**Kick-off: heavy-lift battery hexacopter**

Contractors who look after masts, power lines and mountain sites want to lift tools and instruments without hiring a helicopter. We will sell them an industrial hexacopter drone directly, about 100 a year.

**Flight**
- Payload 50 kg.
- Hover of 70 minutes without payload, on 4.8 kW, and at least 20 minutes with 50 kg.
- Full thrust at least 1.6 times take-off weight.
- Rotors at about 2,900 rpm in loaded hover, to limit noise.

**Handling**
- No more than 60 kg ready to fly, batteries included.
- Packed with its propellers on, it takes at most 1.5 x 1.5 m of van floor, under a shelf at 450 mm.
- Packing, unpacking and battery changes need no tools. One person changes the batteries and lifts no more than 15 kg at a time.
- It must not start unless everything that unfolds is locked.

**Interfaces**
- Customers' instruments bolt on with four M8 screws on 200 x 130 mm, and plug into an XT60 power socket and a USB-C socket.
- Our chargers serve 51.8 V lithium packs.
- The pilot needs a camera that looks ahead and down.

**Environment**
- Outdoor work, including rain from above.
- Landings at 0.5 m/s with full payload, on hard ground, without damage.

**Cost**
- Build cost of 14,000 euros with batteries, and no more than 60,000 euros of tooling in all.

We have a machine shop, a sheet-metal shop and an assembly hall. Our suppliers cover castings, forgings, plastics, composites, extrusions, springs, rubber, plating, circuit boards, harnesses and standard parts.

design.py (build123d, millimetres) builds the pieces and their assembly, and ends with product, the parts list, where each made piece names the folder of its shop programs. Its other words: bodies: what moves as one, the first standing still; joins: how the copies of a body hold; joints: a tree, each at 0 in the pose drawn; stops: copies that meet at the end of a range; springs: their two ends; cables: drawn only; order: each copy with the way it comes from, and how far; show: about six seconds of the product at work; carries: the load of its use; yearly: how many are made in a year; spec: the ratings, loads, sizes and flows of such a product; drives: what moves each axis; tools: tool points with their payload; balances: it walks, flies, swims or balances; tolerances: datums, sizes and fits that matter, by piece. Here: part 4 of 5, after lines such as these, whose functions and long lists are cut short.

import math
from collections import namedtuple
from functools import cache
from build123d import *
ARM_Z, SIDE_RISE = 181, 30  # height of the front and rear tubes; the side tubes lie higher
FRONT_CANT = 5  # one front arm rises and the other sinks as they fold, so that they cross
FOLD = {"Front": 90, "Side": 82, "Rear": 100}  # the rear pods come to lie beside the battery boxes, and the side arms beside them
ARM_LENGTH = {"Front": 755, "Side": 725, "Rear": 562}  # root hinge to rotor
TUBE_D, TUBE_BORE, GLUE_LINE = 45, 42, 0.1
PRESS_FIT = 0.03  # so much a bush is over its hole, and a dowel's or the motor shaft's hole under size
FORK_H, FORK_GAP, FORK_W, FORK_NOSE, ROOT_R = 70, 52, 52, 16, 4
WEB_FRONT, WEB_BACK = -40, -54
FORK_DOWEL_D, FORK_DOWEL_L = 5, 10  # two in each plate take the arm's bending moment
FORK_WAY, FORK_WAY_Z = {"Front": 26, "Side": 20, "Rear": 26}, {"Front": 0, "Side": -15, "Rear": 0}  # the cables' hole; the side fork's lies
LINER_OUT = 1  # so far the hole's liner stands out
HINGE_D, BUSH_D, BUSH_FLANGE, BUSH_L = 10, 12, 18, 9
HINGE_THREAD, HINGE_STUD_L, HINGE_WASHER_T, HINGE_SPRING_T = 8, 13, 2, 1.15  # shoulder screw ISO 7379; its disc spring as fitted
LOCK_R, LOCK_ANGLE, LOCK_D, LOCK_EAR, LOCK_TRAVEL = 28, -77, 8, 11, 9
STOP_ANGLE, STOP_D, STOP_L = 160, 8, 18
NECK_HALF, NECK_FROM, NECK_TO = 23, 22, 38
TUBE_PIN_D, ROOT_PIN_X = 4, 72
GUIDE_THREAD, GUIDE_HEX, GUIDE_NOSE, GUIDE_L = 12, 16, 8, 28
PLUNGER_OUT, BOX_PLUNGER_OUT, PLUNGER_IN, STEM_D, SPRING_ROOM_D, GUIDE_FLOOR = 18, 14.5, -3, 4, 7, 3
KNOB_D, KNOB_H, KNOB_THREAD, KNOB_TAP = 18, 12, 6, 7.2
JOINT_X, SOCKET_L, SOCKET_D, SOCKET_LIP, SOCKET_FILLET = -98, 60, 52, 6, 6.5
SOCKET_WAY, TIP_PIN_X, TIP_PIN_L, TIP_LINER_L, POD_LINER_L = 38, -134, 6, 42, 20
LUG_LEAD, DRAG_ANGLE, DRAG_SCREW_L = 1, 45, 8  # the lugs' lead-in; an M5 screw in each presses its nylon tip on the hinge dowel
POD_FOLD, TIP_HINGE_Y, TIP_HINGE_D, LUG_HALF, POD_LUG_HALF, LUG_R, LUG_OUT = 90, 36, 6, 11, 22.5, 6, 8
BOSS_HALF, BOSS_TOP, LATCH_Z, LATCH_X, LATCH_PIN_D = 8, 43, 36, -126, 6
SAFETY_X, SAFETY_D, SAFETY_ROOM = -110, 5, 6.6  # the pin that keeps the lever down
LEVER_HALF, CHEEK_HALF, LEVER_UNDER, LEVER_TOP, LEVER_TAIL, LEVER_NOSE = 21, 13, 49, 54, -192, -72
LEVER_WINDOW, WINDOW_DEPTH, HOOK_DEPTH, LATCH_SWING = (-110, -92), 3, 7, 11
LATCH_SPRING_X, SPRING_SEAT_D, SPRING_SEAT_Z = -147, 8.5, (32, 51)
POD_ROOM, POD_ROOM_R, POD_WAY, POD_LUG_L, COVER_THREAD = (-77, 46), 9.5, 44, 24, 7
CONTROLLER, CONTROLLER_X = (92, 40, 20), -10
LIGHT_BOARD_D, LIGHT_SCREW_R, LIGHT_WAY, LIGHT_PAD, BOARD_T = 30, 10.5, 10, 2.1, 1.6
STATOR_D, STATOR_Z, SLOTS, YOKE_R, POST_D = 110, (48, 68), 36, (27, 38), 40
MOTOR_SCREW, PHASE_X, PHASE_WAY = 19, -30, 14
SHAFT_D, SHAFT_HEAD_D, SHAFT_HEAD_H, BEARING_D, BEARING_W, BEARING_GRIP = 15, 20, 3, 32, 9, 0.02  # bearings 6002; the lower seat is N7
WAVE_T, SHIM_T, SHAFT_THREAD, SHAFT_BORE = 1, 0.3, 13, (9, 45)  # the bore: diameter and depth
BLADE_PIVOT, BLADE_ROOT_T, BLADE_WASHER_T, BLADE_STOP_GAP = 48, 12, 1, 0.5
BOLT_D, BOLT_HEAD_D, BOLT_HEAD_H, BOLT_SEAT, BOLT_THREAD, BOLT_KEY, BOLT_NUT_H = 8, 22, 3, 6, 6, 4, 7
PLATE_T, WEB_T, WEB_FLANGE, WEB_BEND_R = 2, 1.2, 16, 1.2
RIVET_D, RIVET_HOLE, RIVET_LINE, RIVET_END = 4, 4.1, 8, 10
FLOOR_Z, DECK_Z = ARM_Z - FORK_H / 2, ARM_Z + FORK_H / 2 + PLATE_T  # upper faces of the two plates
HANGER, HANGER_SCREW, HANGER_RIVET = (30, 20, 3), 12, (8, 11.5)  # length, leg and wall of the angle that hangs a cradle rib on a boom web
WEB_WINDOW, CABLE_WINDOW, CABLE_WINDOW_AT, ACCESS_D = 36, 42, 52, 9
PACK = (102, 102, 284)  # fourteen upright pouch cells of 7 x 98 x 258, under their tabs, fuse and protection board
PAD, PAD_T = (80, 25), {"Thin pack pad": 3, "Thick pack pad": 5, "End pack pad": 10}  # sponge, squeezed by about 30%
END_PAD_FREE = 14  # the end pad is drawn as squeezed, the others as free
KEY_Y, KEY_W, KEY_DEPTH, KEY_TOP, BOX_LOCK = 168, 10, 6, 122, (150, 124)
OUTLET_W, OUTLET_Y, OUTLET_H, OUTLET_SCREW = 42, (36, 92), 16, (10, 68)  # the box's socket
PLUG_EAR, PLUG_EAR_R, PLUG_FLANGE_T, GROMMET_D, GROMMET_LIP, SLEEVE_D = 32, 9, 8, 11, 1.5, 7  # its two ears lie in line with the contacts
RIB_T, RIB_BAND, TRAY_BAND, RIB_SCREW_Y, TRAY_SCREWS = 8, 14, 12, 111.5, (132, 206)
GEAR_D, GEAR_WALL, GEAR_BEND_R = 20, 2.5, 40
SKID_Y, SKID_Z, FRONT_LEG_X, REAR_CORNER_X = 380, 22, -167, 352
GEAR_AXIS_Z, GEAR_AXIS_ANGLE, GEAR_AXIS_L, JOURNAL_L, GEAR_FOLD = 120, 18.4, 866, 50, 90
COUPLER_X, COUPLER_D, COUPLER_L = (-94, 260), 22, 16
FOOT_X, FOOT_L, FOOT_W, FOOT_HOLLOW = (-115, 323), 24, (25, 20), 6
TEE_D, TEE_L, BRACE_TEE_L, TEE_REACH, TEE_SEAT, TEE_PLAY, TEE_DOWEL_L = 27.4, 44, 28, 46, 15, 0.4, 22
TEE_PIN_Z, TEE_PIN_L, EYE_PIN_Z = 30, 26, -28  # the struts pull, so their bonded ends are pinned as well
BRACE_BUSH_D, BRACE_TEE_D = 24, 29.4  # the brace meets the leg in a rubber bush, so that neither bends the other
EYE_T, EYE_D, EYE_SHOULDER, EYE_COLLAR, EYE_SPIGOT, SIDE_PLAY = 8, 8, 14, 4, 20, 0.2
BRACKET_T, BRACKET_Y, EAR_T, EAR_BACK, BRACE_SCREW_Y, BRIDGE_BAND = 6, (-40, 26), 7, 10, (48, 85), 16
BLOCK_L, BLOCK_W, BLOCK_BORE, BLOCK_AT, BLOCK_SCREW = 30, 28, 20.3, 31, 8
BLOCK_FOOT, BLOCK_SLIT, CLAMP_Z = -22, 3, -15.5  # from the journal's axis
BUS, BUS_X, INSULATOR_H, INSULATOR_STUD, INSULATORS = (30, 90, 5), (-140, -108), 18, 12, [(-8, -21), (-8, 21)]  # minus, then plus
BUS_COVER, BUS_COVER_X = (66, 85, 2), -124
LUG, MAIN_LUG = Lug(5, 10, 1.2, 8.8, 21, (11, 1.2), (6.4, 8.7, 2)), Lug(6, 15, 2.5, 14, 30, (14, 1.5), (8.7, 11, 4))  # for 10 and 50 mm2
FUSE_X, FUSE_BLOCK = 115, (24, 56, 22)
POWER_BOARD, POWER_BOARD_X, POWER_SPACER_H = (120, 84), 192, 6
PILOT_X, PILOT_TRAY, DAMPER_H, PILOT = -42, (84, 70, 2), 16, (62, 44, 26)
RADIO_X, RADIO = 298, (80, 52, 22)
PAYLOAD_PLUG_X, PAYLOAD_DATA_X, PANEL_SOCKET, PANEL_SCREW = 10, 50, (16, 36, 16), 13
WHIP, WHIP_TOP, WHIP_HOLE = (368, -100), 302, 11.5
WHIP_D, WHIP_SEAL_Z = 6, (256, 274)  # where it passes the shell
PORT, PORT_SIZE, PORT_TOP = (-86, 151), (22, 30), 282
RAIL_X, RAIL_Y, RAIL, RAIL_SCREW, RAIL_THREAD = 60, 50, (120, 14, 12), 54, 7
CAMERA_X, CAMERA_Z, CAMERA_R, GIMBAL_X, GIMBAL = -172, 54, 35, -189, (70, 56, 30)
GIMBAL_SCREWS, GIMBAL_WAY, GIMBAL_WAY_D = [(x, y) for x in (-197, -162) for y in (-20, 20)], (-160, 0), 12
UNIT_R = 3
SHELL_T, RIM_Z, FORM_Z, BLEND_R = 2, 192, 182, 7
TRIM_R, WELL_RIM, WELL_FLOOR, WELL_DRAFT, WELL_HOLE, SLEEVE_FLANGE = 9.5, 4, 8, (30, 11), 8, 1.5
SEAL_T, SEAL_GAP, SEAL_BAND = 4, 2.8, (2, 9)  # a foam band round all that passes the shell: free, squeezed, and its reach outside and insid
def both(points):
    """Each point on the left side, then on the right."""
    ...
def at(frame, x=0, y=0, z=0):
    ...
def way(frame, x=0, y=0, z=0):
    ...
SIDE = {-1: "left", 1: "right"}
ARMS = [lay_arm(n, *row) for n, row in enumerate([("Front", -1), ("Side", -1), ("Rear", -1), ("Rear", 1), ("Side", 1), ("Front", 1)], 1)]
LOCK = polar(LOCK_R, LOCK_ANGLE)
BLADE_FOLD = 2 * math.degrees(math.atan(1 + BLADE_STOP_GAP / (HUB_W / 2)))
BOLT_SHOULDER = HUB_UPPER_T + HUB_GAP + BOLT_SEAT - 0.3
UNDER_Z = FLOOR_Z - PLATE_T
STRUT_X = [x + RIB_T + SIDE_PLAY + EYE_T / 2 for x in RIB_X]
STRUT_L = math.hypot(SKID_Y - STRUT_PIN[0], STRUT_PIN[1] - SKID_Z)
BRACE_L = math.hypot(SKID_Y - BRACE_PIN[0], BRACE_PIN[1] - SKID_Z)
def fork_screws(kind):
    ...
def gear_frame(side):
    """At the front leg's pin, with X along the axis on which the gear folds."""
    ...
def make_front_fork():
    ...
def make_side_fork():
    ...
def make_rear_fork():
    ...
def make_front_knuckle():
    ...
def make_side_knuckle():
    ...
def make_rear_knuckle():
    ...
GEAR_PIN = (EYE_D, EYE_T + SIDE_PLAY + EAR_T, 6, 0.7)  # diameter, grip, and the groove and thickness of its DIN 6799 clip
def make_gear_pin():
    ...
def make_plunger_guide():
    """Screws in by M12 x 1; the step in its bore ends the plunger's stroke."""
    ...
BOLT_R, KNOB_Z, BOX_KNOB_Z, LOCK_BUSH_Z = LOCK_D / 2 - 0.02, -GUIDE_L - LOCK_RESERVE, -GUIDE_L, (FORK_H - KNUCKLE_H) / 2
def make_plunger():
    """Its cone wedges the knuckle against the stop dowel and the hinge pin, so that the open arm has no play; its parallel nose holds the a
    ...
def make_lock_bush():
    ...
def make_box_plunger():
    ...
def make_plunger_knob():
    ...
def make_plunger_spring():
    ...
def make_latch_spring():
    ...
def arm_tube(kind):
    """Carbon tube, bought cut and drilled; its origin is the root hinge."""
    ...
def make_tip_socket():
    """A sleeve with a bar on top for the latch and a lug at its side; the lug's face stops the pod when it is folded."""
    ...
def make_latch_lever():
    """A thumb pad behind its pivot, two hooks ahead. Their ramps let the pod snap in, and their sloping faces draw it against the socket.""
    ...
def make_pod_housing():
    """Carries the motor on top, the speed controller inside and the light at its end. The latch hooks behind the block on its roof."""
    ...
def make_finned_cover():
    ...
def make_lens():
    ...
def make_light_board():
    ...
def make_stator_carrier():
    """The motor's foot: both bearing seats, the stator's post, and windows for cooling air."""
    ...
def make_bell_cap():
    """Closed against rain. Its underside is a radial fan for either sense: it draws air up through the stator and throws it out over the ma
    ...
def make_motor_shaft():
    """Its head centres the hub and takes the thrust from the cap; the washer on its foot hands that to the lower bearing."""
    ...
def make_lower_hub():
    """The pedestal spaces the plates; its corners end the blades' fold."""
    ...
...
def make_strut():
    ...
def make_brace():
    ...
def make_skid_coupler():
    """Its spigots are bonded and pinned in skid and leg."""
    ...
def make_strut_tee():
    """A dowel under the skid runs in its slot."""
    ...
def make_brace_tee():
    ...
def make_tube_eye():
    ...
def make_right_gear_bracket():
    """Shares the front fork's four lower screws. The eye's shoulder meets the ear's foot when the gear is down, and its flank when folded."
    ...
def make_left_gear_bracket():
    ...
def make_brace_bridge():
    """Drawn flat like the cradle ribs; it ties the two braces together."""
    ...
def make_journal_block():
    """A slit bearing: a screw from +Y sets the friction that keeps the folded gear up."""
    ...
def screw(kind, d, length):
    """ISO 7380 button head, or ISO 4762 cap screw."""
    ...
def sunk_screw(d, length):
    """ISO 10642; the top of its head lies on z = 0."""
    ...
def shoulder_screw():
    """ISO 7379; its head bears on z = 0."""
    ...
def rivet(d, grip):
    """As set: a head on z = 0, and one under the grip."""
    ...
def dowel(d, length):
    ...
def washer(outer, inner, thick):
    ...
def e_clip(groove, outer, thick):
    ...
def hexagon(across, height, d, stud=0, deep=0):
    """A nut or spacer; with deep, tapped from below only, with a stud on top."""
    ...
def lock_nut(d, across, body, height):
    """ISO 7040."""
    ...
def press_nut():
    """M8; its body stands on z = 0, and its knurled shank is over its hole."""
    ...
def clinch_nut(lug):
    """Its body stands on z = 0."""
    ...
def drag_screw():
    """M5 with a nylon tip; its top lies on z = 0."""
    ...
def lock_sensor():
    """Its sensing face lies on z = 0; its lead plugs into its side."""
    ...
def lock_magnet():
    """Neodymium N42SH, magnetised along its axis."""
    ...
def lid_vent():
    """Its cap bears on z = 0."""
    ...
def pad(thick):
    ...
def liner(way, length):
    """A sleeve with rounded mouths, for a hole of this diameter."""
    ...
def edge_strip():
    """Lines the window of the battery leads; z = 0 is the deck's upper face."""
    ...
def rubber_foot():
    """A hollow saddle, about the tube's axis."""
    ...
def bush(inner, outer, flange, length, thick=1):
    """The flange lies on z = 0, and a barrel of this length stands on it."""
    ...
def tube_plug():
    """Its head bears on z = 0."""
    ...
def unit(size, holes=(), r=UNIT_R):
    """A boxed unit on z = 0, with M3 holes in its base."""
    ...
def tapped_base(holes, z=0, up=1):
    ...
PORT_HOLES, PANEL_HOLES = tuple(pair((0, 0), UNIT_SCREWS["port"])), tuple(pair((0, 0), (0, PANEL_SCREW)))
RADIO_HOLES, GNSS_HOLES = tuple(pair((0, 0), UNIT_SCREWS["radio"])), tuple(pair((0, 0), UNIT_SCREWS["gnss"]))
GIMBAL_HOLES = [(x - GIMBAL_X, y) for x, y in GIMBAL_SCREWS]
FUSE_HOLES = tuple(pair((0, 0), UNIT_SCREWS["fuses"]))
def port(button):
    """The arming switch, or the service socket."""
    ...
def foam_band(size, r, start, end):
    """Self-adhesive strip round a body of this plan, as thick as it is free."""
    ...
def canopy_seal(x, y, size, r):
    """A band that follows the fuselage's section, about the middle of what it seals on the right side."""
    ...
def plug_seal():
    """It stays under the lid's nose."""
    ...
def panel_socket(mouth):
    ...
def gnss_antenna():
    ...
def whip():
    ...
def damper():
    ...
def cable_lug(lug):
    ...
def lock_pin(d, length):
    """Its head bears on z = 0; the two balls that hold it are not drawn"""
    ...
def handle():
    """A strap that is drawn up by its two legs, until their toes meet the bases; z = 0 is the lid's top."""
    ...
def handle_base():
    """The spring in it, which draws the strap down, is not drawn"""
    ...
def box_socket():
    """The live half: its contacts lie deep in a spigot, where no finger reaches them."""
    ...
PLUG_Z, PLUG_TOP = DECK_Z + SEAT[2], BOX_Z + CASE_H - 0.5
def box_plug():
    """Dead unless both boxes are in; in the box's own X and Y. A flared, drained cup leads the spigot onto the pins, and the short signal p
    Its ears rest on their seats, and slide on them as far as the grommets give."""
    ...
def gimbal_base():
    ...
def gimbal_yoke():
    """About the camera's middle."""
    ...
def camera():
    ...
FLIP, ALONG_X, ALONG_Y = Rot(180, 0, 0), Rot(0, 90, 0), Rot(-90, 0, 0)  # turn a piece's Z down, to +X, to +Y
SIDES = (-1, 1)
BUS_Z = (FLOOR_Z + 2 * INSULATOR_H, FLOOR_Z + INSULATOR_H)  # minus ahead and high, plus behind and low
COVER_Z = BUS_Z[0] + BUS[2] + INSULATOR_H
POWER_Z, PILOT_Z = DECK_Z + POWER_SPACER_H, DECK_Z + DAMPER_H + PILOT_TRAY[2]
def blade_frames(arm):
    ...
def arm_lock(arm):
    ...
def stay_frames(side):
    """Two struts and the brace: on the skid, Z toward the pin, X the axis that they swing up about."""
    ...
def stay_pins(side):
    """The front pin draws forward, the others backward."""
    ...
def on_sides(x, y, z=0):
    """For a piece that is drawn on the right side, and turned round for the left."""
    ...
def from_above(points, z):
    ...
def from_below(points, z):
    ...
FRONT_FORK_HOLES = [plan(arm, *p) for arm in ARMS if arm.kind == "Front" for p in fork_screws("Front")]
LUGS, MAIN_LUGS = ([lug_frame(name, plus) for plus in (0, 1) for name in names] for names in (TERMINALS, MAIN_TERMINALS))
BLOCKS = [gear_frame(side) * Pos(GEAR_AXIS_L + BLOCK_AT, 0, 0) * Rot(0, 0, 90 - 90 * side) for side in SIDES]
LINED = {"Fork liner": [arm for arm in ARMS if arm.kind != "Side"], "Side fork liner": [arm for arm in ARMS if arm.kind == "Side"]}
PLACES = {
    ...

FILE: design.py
    "Plug grommet": from_below(PLUG_POINTS, PLUG_Z + PLUG_FLANGE_T + GROMMET_LIP),
    "Plug sleeve": from_below(PLUG_POINTS, PLUG_Z + PLUG_FLANGE_T + GROMMET_LIP + SLEEVE_FLANGE),
    "Plug screw": from_above(PLUG_POINTS, PLUG_Z + PLUG_FLANGE_T + GROMMET_LIP + SLEEVE_FLANGE),
    "Front leg": [Pos(FRONT_LEG_X, side * SKID_Y, SKID_Z) for side in SIDES],
    "Left rear leg": [Pos()],
    "Right rear leg": [Pos()],
    "Skid": [Pos(0, side * SKID_Y, SKID_Z) for side in SIDES],
    "Skid coupler": [Pos(x, side * SKID_Y, SKID_Z) * ALONG_X for side in SIDES for x in COUPLER_X],
    "Splice dowel": [Pos(x, side * SKID_Y - GEAR_D / 2, SKID_Z) * ALONG_Y for side in SIDES for x in SPLICE_X],
    "Rubber foot": [Pos(x, side * SKID_Y, SKID_Z) for side in SIDES for x in FOOT_X],
    "Strut tee": [frame for side in SIDES for frame in stay_frames(side)[:2]],
    "Strut": [frame for side in SIDES for frame in stay_frames(side)[:2]],
    "Strut foot dowel": [frame * Pos(0, -TEE_PIN_L / 2, TEE_PIN_Z) * ALONG_Y for side in SIDES for frame in stay_frames(side)[:2]],
    "Strut eye dowel": [frame * Pos(0, -GEAR_D / 2, STRUT_L + EYE_PIN_Z) * ALONG_Y for side in SIDES for frame in stay_frames(side)[:2]],
    "Brace bush": [stay_frames(side)[2] * Pos(-BRACE_TEE_L / 2, 0, 0) * ALONG_X for side in SIDES],
    "Brace tee": [stay_frames(side)[2] for side in SIDES],
    "Brace": [stay_frames(side)[2] for side in SIDES],
    "Tee dowel": [Pos(x, side * SKID_Y, SKID_Z + GEAR_D / 2 - 0.5 - TEE_DOWEL_L) for side in SIDES for x in STRUT_X],
    "Tube eye": [place for side in SIDES for place in [*(frame * Pos(0, 0, length) for frame, length in zip(stay_frames(side), (STRUT_L, STRUT_L, BRACE_L))), gear_frame(side)]],
    "Lock pin": [place for side in SIDES for place in stay_pins(side)],
    "Left gear bracket": [gear_frame(-1)],
    "Right gear bracket": [gear_frame(1)],
    "Bracket screw": from_below(FRONT_FORK_HOLES, UNDER_Z - BRACKET_T),
    "Gear pin": [gear_frame(side) * Pos(-EYE_T / 2, 0, 0) * Rot(0, -90, 0) for side in SIDES],
    "Gear clip": [gear_frame(side) * Pos(GEAR_PIN[1] - EYE_T / 2 + 0.15, 0, 0) * ALONG_X * Rot(0, 0, 180) for side in SIDES],
    "Journal block": BLOCKS,
    "Block screw": from_above(BLOCK_SCREWS, FLOOR_Z),
    "Friction screw": [block * Pos(0, BLOCK_W / 2, CLAMP_Z) * ALONG_Y for block in BLOCKS],
    "Leg plug": [gear_frame(side) * Pos(GEAR_AXIS_L + JOURNAL_L, 0, 0) * ALONG_X for side in SIDES],
    "Brace bridge": [Location(Plane.YZ.offset(BRIDGE_X))],
    "Insulator": from_above(BUS_POSTS[1], FLOOR_Z) + from_above(BUS_POSTS[0], COVER_Z - INSULATOR_H),
    "Tall insulator": from_above(BUS_POSTS[0], FLOOR_Z),
    "Busbar": [Pos(x, 0, z) for x, z in zip(BUS_X, BUS_Z)],
    "Bus cover": [Pos(BUS_COVER_X, 0, COVER_Z)],
    "Busbar nut": from_above(BUS_POSTS[1], BUS_Z[1] + BUS[2]) + from_above(BUS_POSTS[0], COVER_Z + BUS_COVER[2]),
    "Cable lug": LUGS,
    "Terminal nut": [lug * Pos(0, 0, -BUS[2]) * FLIP for lug in LUGS],
    "Terminal washer": [lug * Pos(0, 0, LUG.thick) for lug in LUGS],
    "Terminal screw": [lug * Pos(0, 0, LUG.thick + LUG.washer[1]) for lug in LUGS],
    "Main lug": MAIN_LUGS,
    "Main terminal nut": [lug * Pos(0, 0, -BUS[2]) * FLIP for lug in MAIN_LUGS],
    "Main terminal washer": [lug * Pos(0, 0, MAIN_LUG.thick) for lug in MAIN_LUGS],
    "Main terminal screw": [lug * Pos(0, 0, MAIN_LUG.thick + MAIN_LUG.washer[1]) for lug in MAIN_LUGS],
    "Fuse block": [Pos(FUSE_X, 0, DECK_Z)],
    "Board spacer": from_above(BOARD_POSTS, DECK_Z),
    "Power board": [Pos(POWER_BOARD_X, 0, POWER_Z)],
    "Board nut": from_above(BOARD_POSTS, POWER_Z + BOARD_T),
    "Payload power socket": [Pos(PAYLOAD_PLUG_X, 0, FLOOR_Z)],
    "Payload data socket": [Pos(PAYLOAD_DATA_X, 0, FLOOR_Z)],
    "Floor unit screw": from_below(PANEL_SCREWS, UNDER_Z),
    "Damper": from_above(PILOT_POSTS, DECK_Z),
    "Flight controller tray": [Pos(PILOT_X, 0, DECK_Z + DAMPER_H)],
    "Damper screw": from_above(PILOT_POSTS, PILOT_Z),
    "Flight controller": [Pos(PILOT_X, 0, PILOT_Z)],
    "Radio": [Pos(RADIO_X, 0, DECK_Z)],
    "Whip antenna": [Pos(*WHIP, DECK_Z)],
    "Whip seal": [Pos(*WHIP, WHIP_SEAL_Z[0])],
    "Satellite antenna": from_above(ANTENNAS, DECK_Z),
    "Arming switch": [Pos(PORT[0], -PORT[1], DECK_Z)],
    "Service socket": [Pos(*PORT, DECK_Z)],
    "Port seal": on_sides(*PORT, PORT_TOP),
    "Deck unit screw": from_below(DECK_UNIT_SCREWS, DECK_Z - PLATE_T),
    "Antenna screw": from_below(GNSS_SCREWS, DECK_Z - PLATE_T),
    "Gimbal base": [Pos(GIMBAL_X, 0, UNDER_Z)],
    "Gimbal yoke": [Pos(CAMERA_X, 0, CAMERA_Z)],
    "Camera": [Pos(CAMERA_X, 0, CAMERA_Z)],
    "Gimbal screw": from_above(GIMBAL_SCREWS, FLOOR_Z),
    "Gimbal cable bush": from_below([GIMBAL_WAY], FLOOR_Z + 1),
}


def placed(name, piece):
    return [place * piece for place in PLACES[name]]


if __name__ == "__main__":
    m3x6, m5x10, m5x16 = screw("button", 3, 6), screw("button", 5, 10), screw("button", 5, 16)
    fork_liners = {kind: washer(d - 2 * GLUE_LINE, d - 2, WEB_FRONT - WEB_BACK + 2 * LINER_OUT) for kind, d in FORK_WAY.items()}
    assembly = Compound(children=[
        *placed("Lower plate", make_lower_plate()),  # Lower plate
        *placed("Upper plate", make_upper_plate()),  # Upper plate
        *placed("Front web", make_front_web()),  # Front web
        *placed("Wing web", make_wing_web()),  # Wing web
        *placed("Boom web", make_boom_web()),  # Boom web
        *placed("Web cable bush", bush(CABLE_WINDOW - 4, CABLE_WINDOW - 2 * GLUE_LINE, CABLE_WINDOW + 4, 4)),  # Web cable bush
        *placed("Back tongue screw with thread lock", m5x10),  # Back tongue screw with thread lock
        *placed("Flank tongue screw with thread lock", m5x10),  # Flank tongue screw with thread lock
        *placed("Tab rivet", rivet(RIVET_D, 2 * WEB_T)),  # Tab rivet
        *placed("Rib hanger", make_rib_hanger()),  # Rib hanger
        *placed("Hanger rivet", rivet(RIVET_D, HANGER[2] + WEB_T)),  # Hanger rivet
        *placed("Hanger screw with thread lock", m5x16),  # Hanger screw with thread lock
        *placed("Lower rivet", rivet(RIVET_D, PLATE_T + WEB_T)),  # Lower rivet
        *placed("Upper rivet", rivet(RIVET_D, PLATE_T + WEB_T)),  # Upper rivet
        *placed("Lower fork dowel", dowel(FORK_DOWEL_D, FORK_DOWEL_L)),  # Lower fork dowel
        *placed("Upper fork dowel", dowel(FORK_DOWEL_D, FORK_DOWEL_L)),  # Upper fork dowel
        *placed("Window edge strip", edge_strip()),  # Window edge strip
        *placed("Standoff", make_standoff()),  # Standoff
        *placed("Deck standoff", make_standoff()),  # Deck standoff
        *placed("Rail post", make_rail_post()),  # Rail post
        *placed("Shell post", make_shell_post()),  # Shell post
        *placed("Lower plate screw with thread lock", m5x10),  # Lower plate screw with thread lock
        *placed("Upper plate screw with thread lock", m5x10),  # Upper plate screw with thread lock
        *placed("Deck post screw with thread lock", m5x10),  # Deck post screw with thread lock
        *placed("Shell", make_shell()),  # Shell
        *placed("Shell sleeve", bush(5.3, 7, 12, SHELL_T, SLEEVE_FLANGE)),  # Shell sleeve
        *placed("Shell screw", screw("button", 5, 12)),  # Shell screw
        *placed("Top rail", make_top_rail()),  # Top rail
        *placed("Rail seal", canopy_seal(RAIL_X, RAIL_Y, RAIL[:2], 0)),  # Rail seal
        *placed("Rail screw", screw("button", 5, 20)),  # Rail screw
        *placed("Front fork", make_front_fork()),  # Front fork
        *placed("Side fork", make_side_fork()),  # Side fork
        *placed("Rear fork", make_rear_fork()),  # Rear fork
        *placed("Hinge bush", bush(HINGE_D + 0.02, BUSH_D + PRESS_FIT, BUSH_FLANGE, BUSH_L - 1)),  # Hinge bush
        *placed("Stop dowel", dowel(STOP_D, STOP_L)),  # Stop dowel
        *placed("Fork liner", fork_liners["Front"]),  # Fork liner
        *placed("Side fork liner", fork_liners["Side"]),  # Side fork liner
        *placed("Front knuckle", make_front_knuckle()),  # Front knuckle
        *placed("Side knuckle", make_side_knuckle()),  # Side knuckle
        *placed("Rear knuckle", make_rear_knuckle()),  # Rear knuckle
        *placed("Hinge pin", shoulder_screw()),  # Hinge pin
        *placed("Hinge washer", washer(20, 10.5, HINGE_WASHER_T)),  # Hinge washer
        *placed("Hinge disc spring", washer(20, 8.2, HINGE_SPRING_T)),  # Hinge disc spring
        *placed("Hinge nut", lock_nut(HINGE_THREAD, 13, 6.8, 9.2)),  # Hinge nut
        *placed("Lock bush", make_lock_bush()),  # Lock bush
        *placed("Lock sensor", lock_sensor()),  # Lock sensor
        *placed("Root dowel", dowel(TUBE_PIN_D, TUBE_D)),  # Root dowel
        *placed("Plunger guide", make_plunger_guide()),  # Plunger guide
        *placed("Plunger", make_plunger()),  # Plunger
        *placed("Lock magnet", lock_magnet()),  # Lock magnet
        *placed("Box plunger", make_box_plunger()),  # Box plunger
        *placed("Plunger spring", make_plunger_spring()),  # Plunger spring
        *placed("Plunger knob", make_plunger_knob()),  # Plunger knob
        *placed("Front arm tube", arm_tube("Front")),  # Front arm tube
        *placed("Side arm tube", arm_tube("Side")),  # Side arm tube
        *placed("Rear arm tube", arm_tube("Rear")),  # Rear arm tube
        *placed("Tip socket", make_tip_socket()),  # Tip socket
        *placed("Tip dowel", dowel(TUBE_PIN_D, TIP_PIN_L)),  # Tip dowel
        *placed("Tip liner", liner(SOCKET_WAY, TIP_LINER_L)),  # Tip liner
        *placed("Pod liner", liner(POD_WAY, POD_LINER_L)),  # Pod liner
        *placed("Safety pin", lock_pin(SAFETY_D, 2 * CHEEK_HALF + 6)),  # Safety pin
        *placed("Pod hinge dowel", dowel(TIP_HINGE_D, 2 * POD_LUG_HALF)),  # Pod hinge dowel
        *placed("Drag screw", drag_screw()),  # Drag screw
        *placed("Latch lever", make_latch_lever()),  # Latch lever
        *placed("Latch dowel", dowel(LATCH_PIN_D, 2 * CHEEK_HALF)),  # Latch dowel
        *placed("Latch spring", make_latch_spring()),  # Latch spring
        *placed("Pod housing", make_pod_housing()),  # Pod housing
        *placed("Finned cover", make_finned_cover()),  # Finned cover
        *placed("Cover screw with thread lock", screw("button", 3, 8)),  # Cover screw with thread lock
        *placed("Speed controller", unit(CONTROLLER, (), 8)),  # Speed controller
        *placed("Light board", make_light_board()),  # Light board
        *placed("Light screw", m3x6),  # Light screw
        *placed("Lens", make_lens()),  # Lens
        *placed("Lens screw", screw("button", 3, 20)),  # Lens screw
        *placed("Stator carrier", make_stator_carrier()),  # Stator carrier
        *placed("Motor screw with thread lock", screw("cap", 5, 12)),  # Motor screw with thread lock
        *placed("Phase cable bush", bush(PHASE_WAY - 2, PHASE_WAY - 2 * GLUE_LINE, PHASE_WAY + 3, 15)),  # Phase cable bush
        *placed("Stator", stator()),  # Stator
        *placed("Bearing outer ring", washer(BEARING_D, 21, BEARING_W)),  # Bearing outer ring
        *placed("Bearing inner ring", washer(20.4, SHAFT_D, BEARING_W)),  # Bearing inner ring
        *placed("Wave spring", washer(31.5, 26.5, WAVE_T)),  # Wave spring
        *placed("Shim", washer(20.4, SHAFT_D + 0.1, SHIM_T)),  # Shim
        *placed("Motor shaft", make_motor_shaft()),  # Motor shaft
        *placed("Bell cap", make_bell_cap()),  # Bell cap
        *placed("Magnet ring", magnet_ring()),  # Magnet ring
        *placed("Thrust washer", washer(18, 6.4, 1.6)),  # Thrust washer

        *placed("Thrust screw with thread lock", screw("cap", 6, 12)),  # Thrust screw with thread lock
        *placed("Lower hub", make_lower_hub()),  # Lower hub
        *placed("Upper hub", make_upper_hub()),  # Upper hub
        *placed("Hub screw with thread lock", screw("button", 6, 40)),  # Hub screw with thread lock
        *placed("Blade bolt", make_blade_bolt()),  # Blade bolt
        *placed("Blade nut", lock_nut(BOLT_THREAD, 10, 5.2, BOLT_NUT_H)),  # Blade nut
        *placed("Lower blade washer", washer(28, 8.2, BLADE_WASHER_T)),  # Lower blade washer
        *placed("Upper blade washer", washer(28, 8.2, BLADE_WASHER_T)),  # Upper blade washer
        *placed("Clockwise blade", blade(-1)),  # Clockwise blade
        *placed("Anticlockwise blade", blade(1)),  # Anticlockwise blade
        *placed("Cradle rib", make_cradle_rib()),  # Cradle rib
        *placed("Rib screw with thread lock", m5x10),  # Rib screw with thread lock
        *placed("Box key", make_box_key()),  # Box key
        *placed("Key screw with thread lock", sunk_screw(3, 12)),  # Key screw with thread lock
        *placed("Battery tray", make_battery_tray()),  # Battery tray
        *placed("Tray screw with thread lock", m5x10),  # Tray screw with thread lock
        *placed("Payload board", make_payload_board()),  # Payload board
        *placed("Payload nut", press_nut()),  # Payload nut
        *placed("Payload screw with thread lock", m5x16),  # Payload screw with thread lock
        *placed("Battery case", make_battery_case()),  # Battery case
        *placed("Battery pack", unit(PACK)),  # Battery pack
        *placed("Thin pack pad", pad(PAD_T["Thin pack pad"])),  # Thin pack pad
        *placed("Thick pack pad", pad(PAD_T["Thick pack pad"])),  # Thick pack pad
        *placed("End pack pad", pad(PAD_T["End pack pad"])),  # End pack pad
        *placed("Lock cup", make_lock_cup()),  # Lock cup
        *placed("Lid gasket", make_lid_gasket()),  # Lid gasket
        *placed("Battery lid", make_battery_lid()),  # Battery lid
        *placed("Lid vent", lid_vent()),  # Lid vent
        *placed("Lid screw", screw("button", 3, 10)),  # Lid screw
        *placed("Lid bar", make_lid_bar()),  # Lid bar
        *placed("Case screw", screw("button", 3, 10)),  # Case screw
        *placed("Handle", handle()),  # Handle
        *placed("Handle base", handle_base()),  # Handle base
        *placed("Handle screw", screw("button", 4, 8)),  # Handle screw
        *placed("Battery socket", box_socket()),  # Battery socket
        *placed("Socket screw", screw("button", 3, 8)),  # Socket screw
        *placed("Battery plug", box_plug()),  # Battery plug
        *placed("Plug seal", plug_seal()),  # Plug seal
        *placed("Plug seat", make_plug_seat()),  # Plug seat
        *placed("Plug grommet", bush(SLEEVE_D, GROMMET_D, 15, PLUG_FLANGE_T - 1, GROMMET_LIP)),  # Plug grommet
        *placed("Plug sleeve", bush(5.3, SLEEVE_D, 15, PLUG_FLANGE_T + GROMMET_LIP, SLEEVE_FLANGE)),  # Plug sleeve
        *placed("Plug screw", screw("button", 5, 20)),  # Plug screw
        *placed("Front leg", make_front_leg()),  # Front leg
        *placed("Left rear leg", make_left_rear_leg()),  # Left rear leg
        *placed("Right rear leg", make_right_rear_leg()),  # Right rear leg
        *placed("Skid", make_skid()),  # Skid
        *placed("Skid coupler", make_skid_coupler()),  # Skid coupler
        *placed("Splice dowel", dowel(TUBE_PIN_D, GEAR_D)),  # Splice dowel
        *placed("Rubber foot", rubber_foot()),  # Rubber foot
        *placed("Strut tee", make_strut_tee()),  # Strut tee
        *placed("Strut", make_strut()),  # Strut
        *placed("Strut foot dowel", dowel(TUBE_PIN_D, TEE_PIN_L)),  # Strut foot dowel
        *placed("Strut eye dowel", dowel(TUBE_PIN_D, GEAR_D)),  # Strut eye dowel
        *placed("Brace bush", washer(BRACE_BUSH_D + TEE_PLAY - GLUE_LINE, GEAR_D + GLUE_LINE, BRACE_TEE_L)),  # Brace bush
        *placed("Brace tee", make_brace_tee()),  # Brace tee
        *placed("Brace", make_brace()),  # Brace
        *placed("Tee dowel", dowel(TUBE_PIN_D, TEE_DOWEL_L)),  # Tee dowel
        *placed("Tube eye", make_tube_eye()),  # Tube eye
        *placed("Lock pin", lock_pin(EYE_D, 28)),  # Lock pin
        *placed("Left gear bracket", make_left_gear_bracket()),  # Left gear bracket
        *placed("Right gear bracket", make_right_gear_bracket()),  # Right gear bracket
        *placed("Bracket screw", m5x16),  # Bracket screw
        *placed("Gear pin", make_gear_pin()),  # Gear pin
        *placed("Gear clip", e_clip(6, 12, 0.7)),  # Gear clip
        *placed("Journal block", make_journal_block()),  # Journal block
        *placed("Block screw", screw("button", 5, 12)),  # Block screw
        *placed("Friction screw", screw("button", 4, 25)),  # Friction screw
        *placed("Leg plug", tube_plug()),  # Leg plug
        *placed("Brace bridge", make_brace_bridge()),  # Brace bridge
        *placed("Insulator", hexagon(12, INSULATOR_H, 5, INSULATOR_STUD, 9)),  # Insulator
        *placed("Tall insulator", hexagon(12, 2 * INSULATOR_H, 5, INSULATOR_STUD, 9)),  # Tall insulator
        *placed("Busbar", make_busbar()),  # Busbar
        *placed("Bus cover", make_bus_cover()),  # Bus cover
        *placed("Busbar nut", hexagon(8, 4.7, 5)),  # Busbar nut
        *placed("Cable lug", cable_lug(LUG)),  # Cable lug
        *placed("Terminal nut", clinch_nut(LUG)),  # Terminal nut
        *placed("Terminal washer", washer(LUG.washer[0], 5.3, LUG.washer[1])),  # Terminal washer
        *placed("Terminal screw", screw("button", 5, 12)),  # Terminal screw
        *placed("Main lug", cable_lug(MAIN_LUG)),  # Main lug
        *placed("Main terminal nut", clinch_nut(MAIN_LUG)),  # Main terminal nut
        *placed("Main terminal washer", washer(MAIN_LUG.washer[0], 6.4, MAIN_LUG.washer[1])),  # Main terminal washer
        *placed("Main terminal screw", screw("button", 6, 16)),  # Main terminal screw
        *placed("Fuse block", unit(FUSE_BLOCK, FUSE_HOLES)),  # Fuse block
        *placed("Board spacer", hexagon(5.5, POWER_SPACER_H, 3, 6, 5)),  # Board spacer
        *placed("Power board", make_power_board()),  # Power board
        *placed("Board nut", hexagon(5.5, 2.4, 3)),  # Board nut
        *placed("Payload power socket", panel_socket((8, 15.5))),  # Payload power socket
        *placed("Payload data socket", panel_socket((3.2, 8.8))),  # Payload data socket
        *placed("Floor unit screw", m3x6),  # Floor unit screw
        *placed("Damper", damper()),  # Damper
        *placed("Flight controller tray", make_pilot_tray()),  # Flight controller tray
        *placed("Damper screw", m3x6),  # Damper screw
        *placed("Flight controller", unit(PILOT)),  # Flight controller
        *placed("Radio", unit(RADIO, RADIO_HOLES)),  # Radio
        *placed("Whip antenna", whip()),  # Whip antenna
        *placed("Whip seal", washer(WHIP_D + 2 * SEAL_T, WHIP_D + GLUE_LINE, WHIP_SEAL_Z[1] - WHIP_SEAL_Z[0])),  # Whip seal
        *placed("Satellite antenna", gnss_antenna()),  # Satellite antenna
        *placed("Arming switch", port(True)),  # Arming switch
        *placed("Service socket", port(False)),  # Service socket
        *placed("Port seal", foam_band(PORT_SIZE, UNIT_R, -1 - SEAL_BAND[1], -1)),  # Port seal
        *placed("Deck unit screw", m3x6),  # Deck unit screw
        *placed("Antenna screw", m3x6),  # Antenna screw
        *placed("Gimbal base", gimbal_base()),  # Gimbal base
        *placed("Gimbal yoke", gimbal_yoke()),  # Gimbal yoke
        *placed("Camera", camera()),  # Camera
        *placed("Gimbal screw", m3x6),  # Gimbal screw
        *placed("Gimbal cable bush", bush(GIMBAL_WAY_D - 2, GIMBAL_WAY_D - 2 * GLUE_LINE, GIMBAL_WAY_D + 3, PLATE_T)),  # Gimbal cable bush
    ])

# ---------------------------------------------------------------- the product


def every(*names):
    return [f"{name}-{k + 1}" for name in names for k in range(len(PLACES[name]))]


def share(name, k, among):
    """The k-th of so many equal shares of a piece's copies."""
    each = len(PLACES[name]) // among
    return every(name)[k * each:(k + 1) * each]


def of(arm, *names):
    """An arm's copies of these pieces."""
    special = {**{name: (f"{arm.kind} {what}", arm.side > 0, 2) for name, what in (("Fork", "fork"), ("Knuckle", "knuckle"), ("Tube", "arm tube"))},
               **{"Liner": (name, arms.index(arm), len(arms)) for name, arms in LINED.items() if arm in arms},
               "Blade": ("Anticlockwise blade" if arm.spin > 0 else "Clockwise blade", (arm.n - 1) // 2, 3)}
    return [copy for name in names for copy in share(*special.get(name, (name, arm.n - 1, 8 if name.startswith("Plunger ") else 6)))]


def one(arm, name):
    return of(arm, name)[0]


def beside(side, *names):
    """One side's copies of these pieces."""
    handed = {"Rear leg": f"{SIDE[side].title()} rear leg-1", "Gear bracket": f"{SIDE[side].title()} gear bracket-1"}
    return [copy for name in names for copy in ([handed[name]] if name in handed else [f"{name}-{7 + (side > 0)}"] if name.startswith("Plunger ") else share(name, side > 0, 2))]


def made(name, material, finish, **more):
    return {name: {"folder": name.lower().replace(" ", "_"), "material": material, "finish": finish, **more}}


def bought(what, *names, **more):
    return {name: {"bought": what, **more} for name in names}


def thread(male, d, pitch, start, end):
    return {"male": male, "d": d, "pitch": pitch, "from": list(start), "to": list(end)}


AL5052, AL6061, AL7075, TOUGH = "aluminium 5052-H32", "aluminium 6061-T6", "aluminium 7075-T6", "alloy steel 42CrMo4"
BLACK, PLASTIC, CARBON = "#1c1c1e anodised", "#1a1a1b plastic", "#222224 plastic"
DARK, SPONGE = {"finish": "blackened steel"}, {"material": "foam", "finish": "black rubber"}
GIMBAL_NAME = "camera gimbal with two brushless servo motors and encoders, 12 V 10 W"
HANDLE_NAME = "retractable case handle 200 x 26, 300 N, with spring return"
PIECES = {
    **made("Lower plate", AL7075, BLACK), **made("Upper plate", AL7075, BLACK),
    **made("Front web", AL5052, BLACK), **made("Wing web", AL5052, BLACK), **made("Boom web", AL5052, BLACK),
    **made("Standoff", AL6061, BLACK), **made("Deck standoff", AL6061, BLACK, folder="standoff"), **made("Rail post", AL6061, BLACK),
    **made("Shell post", AL7075, BLACK, threads=[thread(True, 5, 0.8, (0, 0, -1.5), (0, 0, -10))]),
    **made("Shell", "ASA", "#232325 plastic"), **made("Top rail", AL6061, BLACK),
    **made("Front fork", AL7075, BLACK), **made("Side fork", AL7075, BLACK), **made("Rear fork", AL7075, BLACK),
    **made("Front knuckle", AL7075, BLACK), **made("Side knuckle", AL7075, BLACK), **made("Rear knuckle", AL7075, BLACK), **made("Lock bush", TOUGH, "nickel"),
    **made("Plunger guide", AL7075, BLACK, threads=[thread(True, GUIDE_THREAD, 1, (0, 0, 2), (0, 0, GUIDE_NOSE))]),
    **made("Plunger", TOUGH, "nickel", threads=[thread(True, STEM_D, 0.7, (0, 0, KNOB_Z), (0, 0, KNOB_Z - KNOB_THREAD))]),
    **made("Box plunger", TOUGH, "nickel", threads=[thread(True, STEM_D, 0.7, (0, 0, BOX_KNOB_Z), (0, 0, BOX_KNOB_Z - KNOB_THREAD))]),
    **made("Plunger spring", "stainless steel 304", "stainless steel"), **made("Plunger knob", AL6061, BLACK),
    **made("Tip socket", AL6061, BLACK), **made("Latch lever", AL6061, BLACK), **made("Latch spring", "stainless steel 304", "stainless steel"),
    **made("Pod housing", AL6061, BLACK), **made("Finned cover", "aluminium 6063-T6", BLACK),
    **made("Light board", "FR4", "white"), **made("Lens", "PC", "#7ad11e plastic"),
    **made("Stator carrier", AL6061, BLACK), **made("Motor shaft", TOUGH, "nickel"), **made("Bell cap", AL7075, BLACK),
    **made("Lower hub", AL7075, BLACK), **made("Upper hub", AL7075, BLACK),
    **made("Blade bolt", TOUGH, "nickel", threads=[thread(True, BOLT_THREAD, 1, (0, 0, -BOLT_SHOULDER - 1.5), (0, 0, BOLT_END))]),
    **made("Cradle rib", AL6061, BLACK), **made("Box key", AL6061, BLACK), **made("Battery tray", AL5052, BLACK), **made("Payload board", AL6061, BLACK),
    **made("Battery case", "PC-ABS V0", "#232325 plastic"), **made("Battery lid", "PC-ABS V0", "#38383b plastic"), **made("Lid bar", AL6061, "aluminium"),
    **made("Front leg", AL6061, BLACK), **made("Left rear leg", AL6061, BLACK), **made("Right rear leg", AL6061, BLACK),
    **made("Skid", AL7075, BLACK), **made("Strut", AL6061, BLACK), **made("Brace", AL6061, BLACK),
    **made("Skid coupler", AL7075, "aluminium"), **made("Strut tee", "PA12", PLASTIC), **made("Brace tee", "PA12", PLASTIC), **made("Tube eye", AL6061, BLACK),
    **made("Left gear bracket", AL6061, BLACK), **made("Right gear bracket", AL6061, BLACK), **made("Gear pin", "stainless steel 303", "stainless steel"),
    **made("Journal block", "acetal (POM)", PLASTIC), **made("Brace bridge", AL6061, BLACK),
    **made("Busbar", "copper", "copper"), **made("Bus cover", "phenolic laminate", PLASTIC), **made("Power board", "FR4", "green"), **made("Flight controller tray", "phenolic laminate", PLASTIC),
    **made("Rib hanger", AL6061, BLACK), **made("Plug seat", AL6061, BLACK), **made("Lock cup", AL6061, BLACK), **made("Lid gasket", "foam", "black rubber"),
    # screws without thread lock have a nylon patch; guides, knobs and shell posts take thread lock too
    **bought("ISO7380 M5x10", "Lower plate screw with thread lock", "Upper plate screw with thread lock", "Deck post screw with thread lock", "Rib screw with thread lock",
             "Tray screw with thread lock", "Back tongue screw with thread lock", "Flank tongue screw with thread lock", **DARK),
    **bought("ISO7380 M4x8", "Handle screw", **DARK), **bought("ISO7380 M5x20", "Plug screw", "Rail screw", **DARK), **bought("ISO10642 M3x12", "Key screw with thread lock", **DARK),
    **bought("ISO7380 M5x16", "Hanger screw with thread lock", "Payload screw with thread lock", "Bracket screw", **DARK),
    **bought("ISO7380 M5x12", "Shell screw", "Block screw", **DARK), **bought("ISO7380 M4x25", "Friction screw", **DARK),
    **bought("ISO7380 M3x6", "Light screw", "Floor unit screw", "Damper screw", "Deck unit screw", "Antenna screw", "Gimbal screw", **DARK),
    **bought("ISO7380 M3x8", "Cover screw with thread lock", "Socket screw", **DARK), **bought("ISO7380 M3x20", "Lens screw"), **bought("ISO7380 M5x12", "Terminal screw"),
    **bought("ISO7380 M6x40", "Hub screw with thread lock", **DARK), **bought("ISO4762 M5x12", "Motor screw with thread lock", **DARK),
    **bought("ISO4762 M6x12", "Thrust screw with thread lock", **DARK), **bought("ISO7380 M3x10", "Lid screw", "Case screw", **DARK),
    **bought("ISO4032 M5", "Busbar nut"), **bought("ISO4032 M3", "Board nut"), **bought("ISO7040 M6", "Blade nut"), **bought("ISO7040 M8", "Hinge nut"),
    **bought("ISO7380 M6x16", "Main terminal screw"), **bought("ISO7089 M10", "Hinge washer"), **bought("CLINCH M5", "Terminal nut"), **bought("CLINCH M6", "Main terminal nut"),
    **bought("RIVET 4x2.4", "Tab rivet", material=AL5052, finish=BLACK), **bought("RIVET 4x4.2", "Hanger rivet", material=AL5052, finish=BLACK), **bought("ISO2338 4x26", "Strut foot dowel"),
    **bought("RIVET 4x3.2", "Lower rivet", "Upper rivet", material=AL5052, finish=BLACK), **bought("ISO2338 5x10", "Lower fork dowel", "Upper fork dowel"), **bought("ISO2338 4x20", "Splice dowel", "Strut eye dowel"),
    **bought("shoulder screw ISO 7379 10 x 70 M8", "Hinge pin", material=TOUGH, finish="nickel", grams=58,
             threads=[thread(True, HINGE_THREAD, 1.25, (0, 0, -FORK_H), (0, 0, -FORK_H - HINGE_STUD_L))]),
    **bought("disc spring 20 x 8.2 x 1, 1.55 free, 1300 N at 1.15", "Hinge disc spring", material="spring steel", finish="steel", grams=2),
    **bought("conical spring washer DIN 6796 M5, 1.55 free", "Terminal washer", material="spring steel", finish="zinc steel", grams=0.7),
    **bought("conical spring washer DIN 6796 M6, 2 free", "Main terminal washer", material="spring steel", finish="zinc steel", grams=1.4),
    **bought("set screw M5 x 8 with nylon tip and locking patch", "Drag screw", material="stainless steel 304", finish="blackened steel", grams=0.8,
             threads=[thread(True, 5, 0.8, (0, 0, 0), (0, 0, 1 - DRAG_SCREW_L))]),
    **bought("Hall-effect proximity sensor 11 x 38, 12 V, either pole, on at 3 mT, off at 2 mT", "Lock sensor", material="PBT-GF30", finish=PLASTIC, grams=9),
    **bought("MAGNET 4x2", "Lock magnet", finish="nickel"),
    **{name: {"bought": f"self-adhesive EPDM sponge pad {PAD[0]} x {PAD[1]} x {thick}", **SPONGE, "grams": round(0.26 * thick, 1)} for name, thick in PAD_T.items() if name != "End pack pad"},
    **bought(f"self-adhesive EPDM sponge pad {PAD[0]} x {PAD[1]} x {PAD_T['End pack pad']} as fitted, {END_PAD_FREE} free", "End pack pad", **SPONGE, grams=3.6),
    **{name: {"bought": f"self-adhesive EPDM sponge strip {SEAL_T} thick, cut to length", **SPONGE, "grams": grams} for name, grams in (("Plug seal", 1.5), ("Rail seal", 1.7), ("Port seal", 0.5))},
    **bought("membrane vent plug 16 for hole 8", "Lid vent", material="PA6", finish=PLASTIC, grams=1),
    **bought("EPDM sponge sleeve 6 x 14 x 18", "Whip seal", **SPONGE, grams=0.2),
    **bought("rubber bush 20 x 24 x 28, 70 Shore A", "Brace bush", material="rubber NR", finish="black rubber", grams=5),
    **bought("self-clinching nut M8", "Payload nut", material="mild steel S235", finish="zinc steel", grams=4, threads=[thread(False, 8, 1.25, (0, 0, -1.4), (0, 0, 5.5))]),
    **bought("ISO2338 4x45", "Root dowel"), **bought("ISO2338 4x6", "Tip dowel"), **bought("ISO2338 4x22", "Tee dowel"), **bought("ISO2338 6x26", "Latch dowel"),
    **bought("hardened dowel pin ISO 8734 8 x 18", "Stop dowel", material="stainless steel 420", finish="stainless steel", grams=7),
    **bought("hardened dowel pin ISO 8734 6 x 45", "Pod hinge dowel", material="stainless steel 420", finish="stainless steel", grams=10),
    **bought("DIN6799 6", "Gear clip"), **bought("BEARING 6002", "Bearing outer ring", "Bearing inner ring"),
    **bought("flanged plain bush 10 x 12 x 9", "Hinge bush", material="phosphor bronze", finish="bronze", grams=4),
    **bought("wave spring washer 31.5 x 26.5 for bearing 6002, 60 N at 1 mm", "Wave spring", material="spring steel", finish="steel", grams=1),
    **bought("shim ring 15 x 20.4 x 0.3", "Shim", material="steel C45", finish="steel", grams=0.35),
    **bought("large washer ISO 7093 M6", "Thrust washer", material="stainless steel 304", finish="steel", grams=3),
    **bought("PTFE thrust washer 8 x 28 x 1", "Lower blade washer", "Upper blade washer", material="PTFE", finish=PLASTIC, grams=1),
    **bought("flanged nylon cable bush 12 x 14 x 15", "Phase cable bush", material="PA6", finish=PLASTIC, grams=0.8),
    **bought("flanged nylon cable bush 38 x 42 x 4", "Web cable bush", material="PA6", finish=PLASTIC, grams=1.7),
    **bought("nylon sleeve 24 x 26 x 16", "Fork liner", material="PA6", finish=PLASTIC, grams=1.3), **bought("nylon sleeve 18 x 20 x 16", "Side fork liner", material="PA6", finish=PLASTIC, grams=1),
    **bought("nylon sleeve 36 x 38 x 42", "Tip liner", material="PA6", finish=PLASTIC, grams=6), **bought("nylon sleeve 42 x 44 x 20", "Pod liner", material="PA6", finish=PLASTIC, grams=3),
    **bought("nylon edge strip for 2 mm sheet, 262 long", "Window edge strip", material="PA6", finish=PLASTIC, grams=2),
    **bought("flanged rubber grommet 7 x 11 x 7, 40 Shore A", "Plug grommet", material="rubber NR", finish="black rubber", grams=0.7),
    **bought("flanged spacer sleeve 5.3 x 7 x 9.5", "Plug sleeve", material="stainless steel 304", finish="stainless steel", grams=3),
    **bought("hollow rubber saddle foot for tube 20, 70 Shore A, 300 N/mm, 8 mm travel", "Rubber foot", material="rubber NR", finish="black rubber", grams=9),
    **bought("flanged nylon cable bush 10 x 12 x 2", "Gimbal cable bush", material="PA6", finish=PLASTIC, grams=0.2),
    **bought("flanged spacer sleeve 5.3 x 7 x 2", "Shell sleeve", material="stainless steel 304", finish="blackened steel", grams=1.3),
    **bought("end plug for tube 20 x 2.5", "Leg plug", material="PA6", finish=PLASTIC, grams=2),
    **bought("ball-lock pin 8 x 20", "Lock pin", material="stainless steel 304", finish="blackened steel", grams=16),
    **bought("ball-lock pin 5 x 26", "Safety pin", material="stainless steel 304", finish="blackened steel", grams=7),
    **bought(HANDLE_NAME, "Handle", material=AL6061, finish="aluminium", grams=40),
    **bought(HANDLE_NAME, "Handle base", material=AL6061, finish="aluminium", grams=15, threads=[thread(False, 4, 0.7, (x, y, 0), (x, y, 8)) for x, y in BASE_HOLES]),
    **{f"{kind} arm tube": {"bought": f"carbon fibre tube 45 x 42 x {length + JOINT_X - SOCKET_LIP - NECK_TO}", "material": "carbon fibre", "finish": CARBON,
                            "grams": round(0.318 * (length + JOINT_X - SOCKET_LIP - NECK_TO))} for kind, length in ARM_LENGTH.items()},
    **bought("folding propeller blade 41 x 14 inch, clockwise", "Clockwise blade", material="carbon fibre", finish="#2a2a2c plastic", grams=165),
    **bought("folding propeller blade 41 x 14 inch, anticlockwise", "Anticlockwise blade", material="carbon fibre", finish="#2a2a2c plastic", grams=165),
    **bought("frameless outrunner motor 110 x 20, 36N42P, 95 rpm/V, 52 V, 8 N m, sensorless", "Stator", material="electrical steel M270-35A", finish="copper", grams=640),
    **bought("frameless outrunner motor 110 x 20, 36N42P, 95 rpm/V, 52 V, 8 N m, sensorless", "Magnet ring", material="mild steel S235", finish="#1c1c1e paint", grams=300),
    **bought("potted speed controller 60 V, 150 A peak, with 12 V light output", "Speed controller", material="aluminium 6061-T6", finish=PLASTIC, grams=130),
    **bought("lithium battery pack 14S 51.8 V 30 Ah of NMC pouch cells, 250 A peak, with protection board, fuse, thermistor, switched output and CAN", "Battery pack", material="PET", finish="#2d4f8a plastic", grams=5950),
    **bought("shrouded blind-mate battery socket 300 A, 500 A for 60 s, with six signal contacts", "Battery socket", material="PA6-GF30", finish="#b4b4b4 plastic", grams=105,
             threads=tapped_base(OUTLET_HOLES, OUTLET_H, -1)),
    **bought("blind-mate battery plug 300 A, 500 A for 60 s, with capped pins and six signal pins", "Battery plug", material="PA6-GF30", finish=PLASTIC, grams=135),
    **{name: {"bought": f"standoff insulator M5 x {high}", "material": "PA6-GF30", "finish": "dark red plastic", "grams": grams,
              "threads": [thread(False, 5, 0.8, (0, 0, 0), (0, 0, 9)), thread(True, 5, 0.8, (0, 0, high), (0, 0, high + INSULATOR_STUD))]}
       for name, high, grams in (("Insulator", INSULATOR_H, 7), ("Tall insulator", 2 * INSULATOR_H, 10))},
    **bought("DC fuse block 80 V with minus bar and three ceramic fuses, 3 A, 3 A and 7 A, breaking 20 kA", "Fuse block", material="PA6", finish=PLASTIC, grams=45, threads=tapped_base(FUSE_HOLES)),
    **bought("hexagon spacer M3 x 6", "Board spacer", material="brass C360", finish="brass", grams=1,
             threads=[thread(False, 3, 0.5, (0, 0, 0), (0, 0, 5)), thread(True, 3, 0.5, (0, 0, POWER_SPACER_H), (0, 0, POWER_SPACER_H + 6))]),
    **bought("tubular cable lug 10 mm2 M5", "Cable lug", material="copper", finish="tin", grams=4),
    **bought("narrow tubular cable lug 50 mm2 M6", "Main lug", material="copper", finish="tin", grams=16),
    **bought("XT60 panel socket 60 V 30 A", "Payload power socket", material="PA6", finish="yellow plastic", grams=10, threads=tapped_base(PANEL_HOLES)),
    **bought("USB-C panel socket", "Payload data socket", material="PA6", finish=PLASTIC, grams=8, threads=tapped_base(PANEL_HOLES)),
    **bought("silicone gel vibration damper 10 x 16 M3, 0.4 N/mm", "Damper", material="silicone", finish="black rubber", grams=2,
             threads=[thread(False, 3, 0.5, (0, 0, z), (0, 0, z + way_in)) for z, way_in in ((0, 4.6), (DAMPER_H, -4.6))]),
    **bought("flight controller 5 V 3 W with three inertial units, barometer and two power inputs", "Flight controller", material="ABS", finish="orange plastic", grams=75),
    **bought("control and video radio 12 V 8 W", "Radio", material="aluminium 6061-T6", finish="dark grey paint", grams=90, threads=tapped_base(RADIO_HOLES)),
    **bought("whip antenna 2.4 GHz", "Whip antenna", material="TPE", finish=PLASTIC, grams=8, threads=tapped_base([(0, 0)])),
    **bought("GNSS antenna and receiver 5 V, for heading from two antennas", "Satellite antenna", material="ASA", finish="#b4b4b4 plastic", grams=45, threads=tapped_base(GNSS_HOLES)),
    **bought("sealed arming and stop push switch 5 V, latching, two poles, with guard collar", "Arming switch", material="PA6", finish="#0c0c0c plastic", grams=28, threads=tapped_base(PORT_HOLES)),
    **bought("sealed USB-C service socket", "Service socket", material="PA6", finish="#0c0c0c plastic", grams=24, threads=tapped_base(PORT_HOLES)),
    **bought(GIMBAL_NAME, "Gimbal base", material="PC-ABS", finish="#2e2e30 plastic", grams=130, threads=tapped_base(GIMBAL_HOLES, 0, -1)),
    **bought(GIMBAL_NAME, "Gimbal yoke", material="PC-ABS", finish=PLASTIC, grams=110),
    **bought(GIMBAL_NAME, "Camera", material="PC-ABS", finish="#2e2e30 plastic", grams=160),
}
# tapped holes that the shop's own studs go into
for kind in FOLD:
    seat = Rot(-FRONT_CANT * (kind == "Front"), 0, 0) * Pos(0, 0, FORK_H / 2 - SIDE_RISE * (kind == "Side"))
    PIECES[f"{kind} fork"]["threads"] = [*(thread(False, GUIDE_THREAD, 1, (x, y, -FORK_H / 2), (x, y, -FORK_GAP / 2)) for x, y in both([LOCK])),
                                         *(thread(False, 5, 0.8, at(seat, x, y), at(seat, x, y, -9)) for x, y in fork_screws(kind))]
PIECES["Cradle rib"]["threads"] = [thread(False, GUIDE_THREAD, 1, (x, y, 0), (x, y, RIB_T)) for x, y in pair((0, BOX_LOCK[1]), (BOX_LOCK[0], 0))]
PIECES["Plunger knob"]["threads"] = [thread(False, STEM_D, 0.7, (0, 0, 0), (0, 0, -KNOB_TAP))]
PIECES["Standoff"]["threads"] = [thread(False, 5, 0.8, (0, 0, FORK_H), (0, 0, FORK_H - 10))]

BODIES, JOINS, JOINTS, STOPS, SPRINGS, DRIVES = {"frame": []}, [], [], [], [], []
UP, DOWN = [0, 0, 1], [0, 0, -1]


def joint(name, kind, on, copies, frame, axis, **more):
    """A joint and the body that it moves, both of that name."""
    BODIES[name] = copies
    JOINTS.append({"name": name, "type": kind, "on": on, "moves": name, "at": at(frame), "axis": way(frame, *axis), **more})


def stop(name, value, a, b):
    STOPS.append({"joint": name, "at": value, "between": [a, b]})


def plunger(name, frame, guide, spring, pin, knob, seat=None):
    """seat: what its cone bears on; a plain plunger ends with its knob on the guide."""
    joint(name, "slide", "frame", [pin, knob], frame, DOWN, range=[0, LOCK_TRAVEL])
    stop(name, 0, *((pin, seat) if seat else (knob, guide)))
    stop(name, LOCK_TRAVEL, pin, guide)
    SPRINGS.append({"copy": spring, "from": ["frame", at(frame, 0, 0, GUIDE_FLOOR - GUIDE_L)], "to": [name, at(frame, 0, 0, PLUNGER_IN)]})


FOLDS_AFTER = {1: ARMS[5], 2: ARMS[2], 5: ARMS[3]}  # the right front arm rises over the left one, and the side arms lie outside the rear ones


def stowed(arm):
    """Blades laid back along the arm; a rear rotor is turned out as well, to pass the battery box and let the side pod by."""
    return {f"{arm.name} blade 1": 90, f"{arm.name} blade 2": -90, f"{arm.name} rotor": 62 * arm.side * (arm.kind == "Rear")}


for arm in ARMS:
    fold, lock, safety, latch, pod, rotor = (f"{arm.name} {what}" for what in ("arm", "lock", "safety pin", "latch", "pod", "rotor"))
    fork_, knuckle_, tube, socket, lever, housing = (one(arm, name) for name in ("Fork", "Knuckle", "Tube", "Tip socket", "Latch lever", "Pod housing"))
    plunger(lock, arm_lock(arm), *of(arm, "Plunger guide", "Plunger spring", "Plunger", "Plunger knob", "Lock bush"))
    BODIES[lock] += of(arm, "Lock magnet")
    JOINS += [[*of(arm, "Lock magnet", "Plunger"), "glue"]]
    other = FOLDS_AFTER.get(arm.n)
    first = {f"{other.name} lock": LOCK_TRAVEL, **stowed(other), f"{other.name} arm": FOLD[other.kind]} if other else {}
    # the nut's disc spring draws the fork's lugs onto the knuckle: about 3 N m of friction keep an unlocked arm where it is; drawn slack
    joint(fold, "hinge", "frame", of(arm, "Knuckle", "Lock bush", "Lock sensor", "Root dowel", "Tube", "Tip socket", "Tip dowel", "Tip liner", "Pod hinge dowel", "Latch dowel", "Latch spring"),
          arm.hinge, (0, 0, arm.turn), range=[0, FOLD[arm.kind]], after={**first, **stowed(arm), lock: LOCK_TRAVEL}, holds_by=of(arm, "Plunger", "Lock bush"))
    for value in JOINTS[-1]["range"]:
        stop(fold, value, knuckle_, one(arm, "Stop dowel"))
    drawn = {safety: 40}
    joint(safety, "slide", fold, of(arm, "Safety pin"), arm.pod * Pos(SAFETY_X, 0, LATCH_Z), (0, -1, 0), range=[0, drawn[safety]], comes_out=True)
    stop(safety, 0, one(arm, "Safety pin"), lever)
    joint(latch, "hinge", fold, [lever], arm.pod * Pos(LATCH_X, 0, LATCH_Z), (0, -1, 0), range=[0, LATCH_SWING], after=drawn)
    stop(latch, 0, lever, housing)
    stop(latch, LATCH_SWING, lever, socket)
    SPRINGS.append({"copy": one(arm, "Latch spring"), "from": [fold, at(arm.pod, LATCH_SPRING_X, 0, SPRING_SEAT_Z[0])], "to": [latch, at(arm.pod, LATCH_SPRING_X, 0, SPRING_SEAT_Z[1])]})
    # the latch holds the pod straight; folded, the two drag screws hold it by about 0.8 N m of friction
    joint(pod, "hinge", fold, of(arm, "Pod housing", "Drag screw", "Pod liner", "Finned cover", "Cover screw with thread lock", "Speed controller", "Light board", "Light screw", "Lens", "Lens screw",
                                 "Stator carrier", "Motor screw with thread lock", "Phase cable bush", "Stator", "Bearing outer ring", "Wave spring"),
          arm.pod * Pos(JOINT_X, TIP_HINGE_Y, 0), UP, range=[0, POD_FOLD], after={**drawn, latch: LATCH_SWING}, holds_by=[lever, housing])
    for value in (0, POD_FOLD):
        stop(pod, value, housing, socket)
    joint(rotor, "hinge", pod, of(arm, "Bearing inner ring", "Shim", "Motor shaft", "Bell cap", "Magnet ring", "Thrust washer", "Thrust screw with thread lock", "Lower hub", "Upper hub",
                                  "Hub screw with thread lock", "Blade bolt", "Blade nut", "Lower blade washer", "Upper blade washer"), arm.pod * Pos(0, 0, sum(STATOR_Z) / 2), UP)
    DRIVES.append({"joint": rotor, "by": of(arm, "Stator", "Magnet ring"), "rated": 8, "peak": 15, "speed": 4100 * 6, "brake": False})
    for k, (copy, frame, pad) in enumerate(zip(of(arm, "Blade"), blade_frames(arm), of(arm, "Lower blade washer")), 1):
        joint(f"{arm.name} blade {k}", "hinge", rotor, [copy], frame, UP, range=[-round(BLADE_FOLD, 1), round(BLADE_FOLD, 1)], holds_by=[pad, copy])
        for value in JOINTS[-1]["range"]:
            stop(JOINTS[-1]["name"], value, copy, one(arm, "Lower hub"))
    JOINS += [[copy, fork_, "press"] for copy in of(arm, "Hinge bush", "Stop dowel", "Lower fork dowel", "Upper fork dowel")]
    JOINS += [[copy, socket, "press"] for copy in of(arm, "Tip dowel", "Pod hinge dowel", "Latch dowel")]
    JOINS += [[one(arm, "Lock bush"), knuckle_, "press"], [one(arm, "Lock sensor"), knuckle_, "glue"], [one(arm, "Tip liner"), socket, "glue"], [one(arm, "Pod liner"), housing, "glue"]]
    JOINS += [[tube, knuckle_, "glue"], [tube, socket, "glue"], [one(arm, "Root dowel"), knuckle_, "press"], [one(arm, "Liner"), fork_, "glue"],
              [*of(arm, "Speed controller", "Finned cover"), "glue"], [*of(arm, "Stator", "Stator carrier"), "glue"], [*of(arm, "Magnet ring", "Bell cap"), "glue"],
              [*of(arm, "Motor shaft", "Bell cap"), "press"], [one(arm, "Bearing outer ring"), one(arm, "Stator carrier"), "press"],
              [of(arm, "Bearing inner ring")[1], one(arm, "Motor shaft"), "press"], [one(arm, "Phase cable bush"), housing, "glue"]]
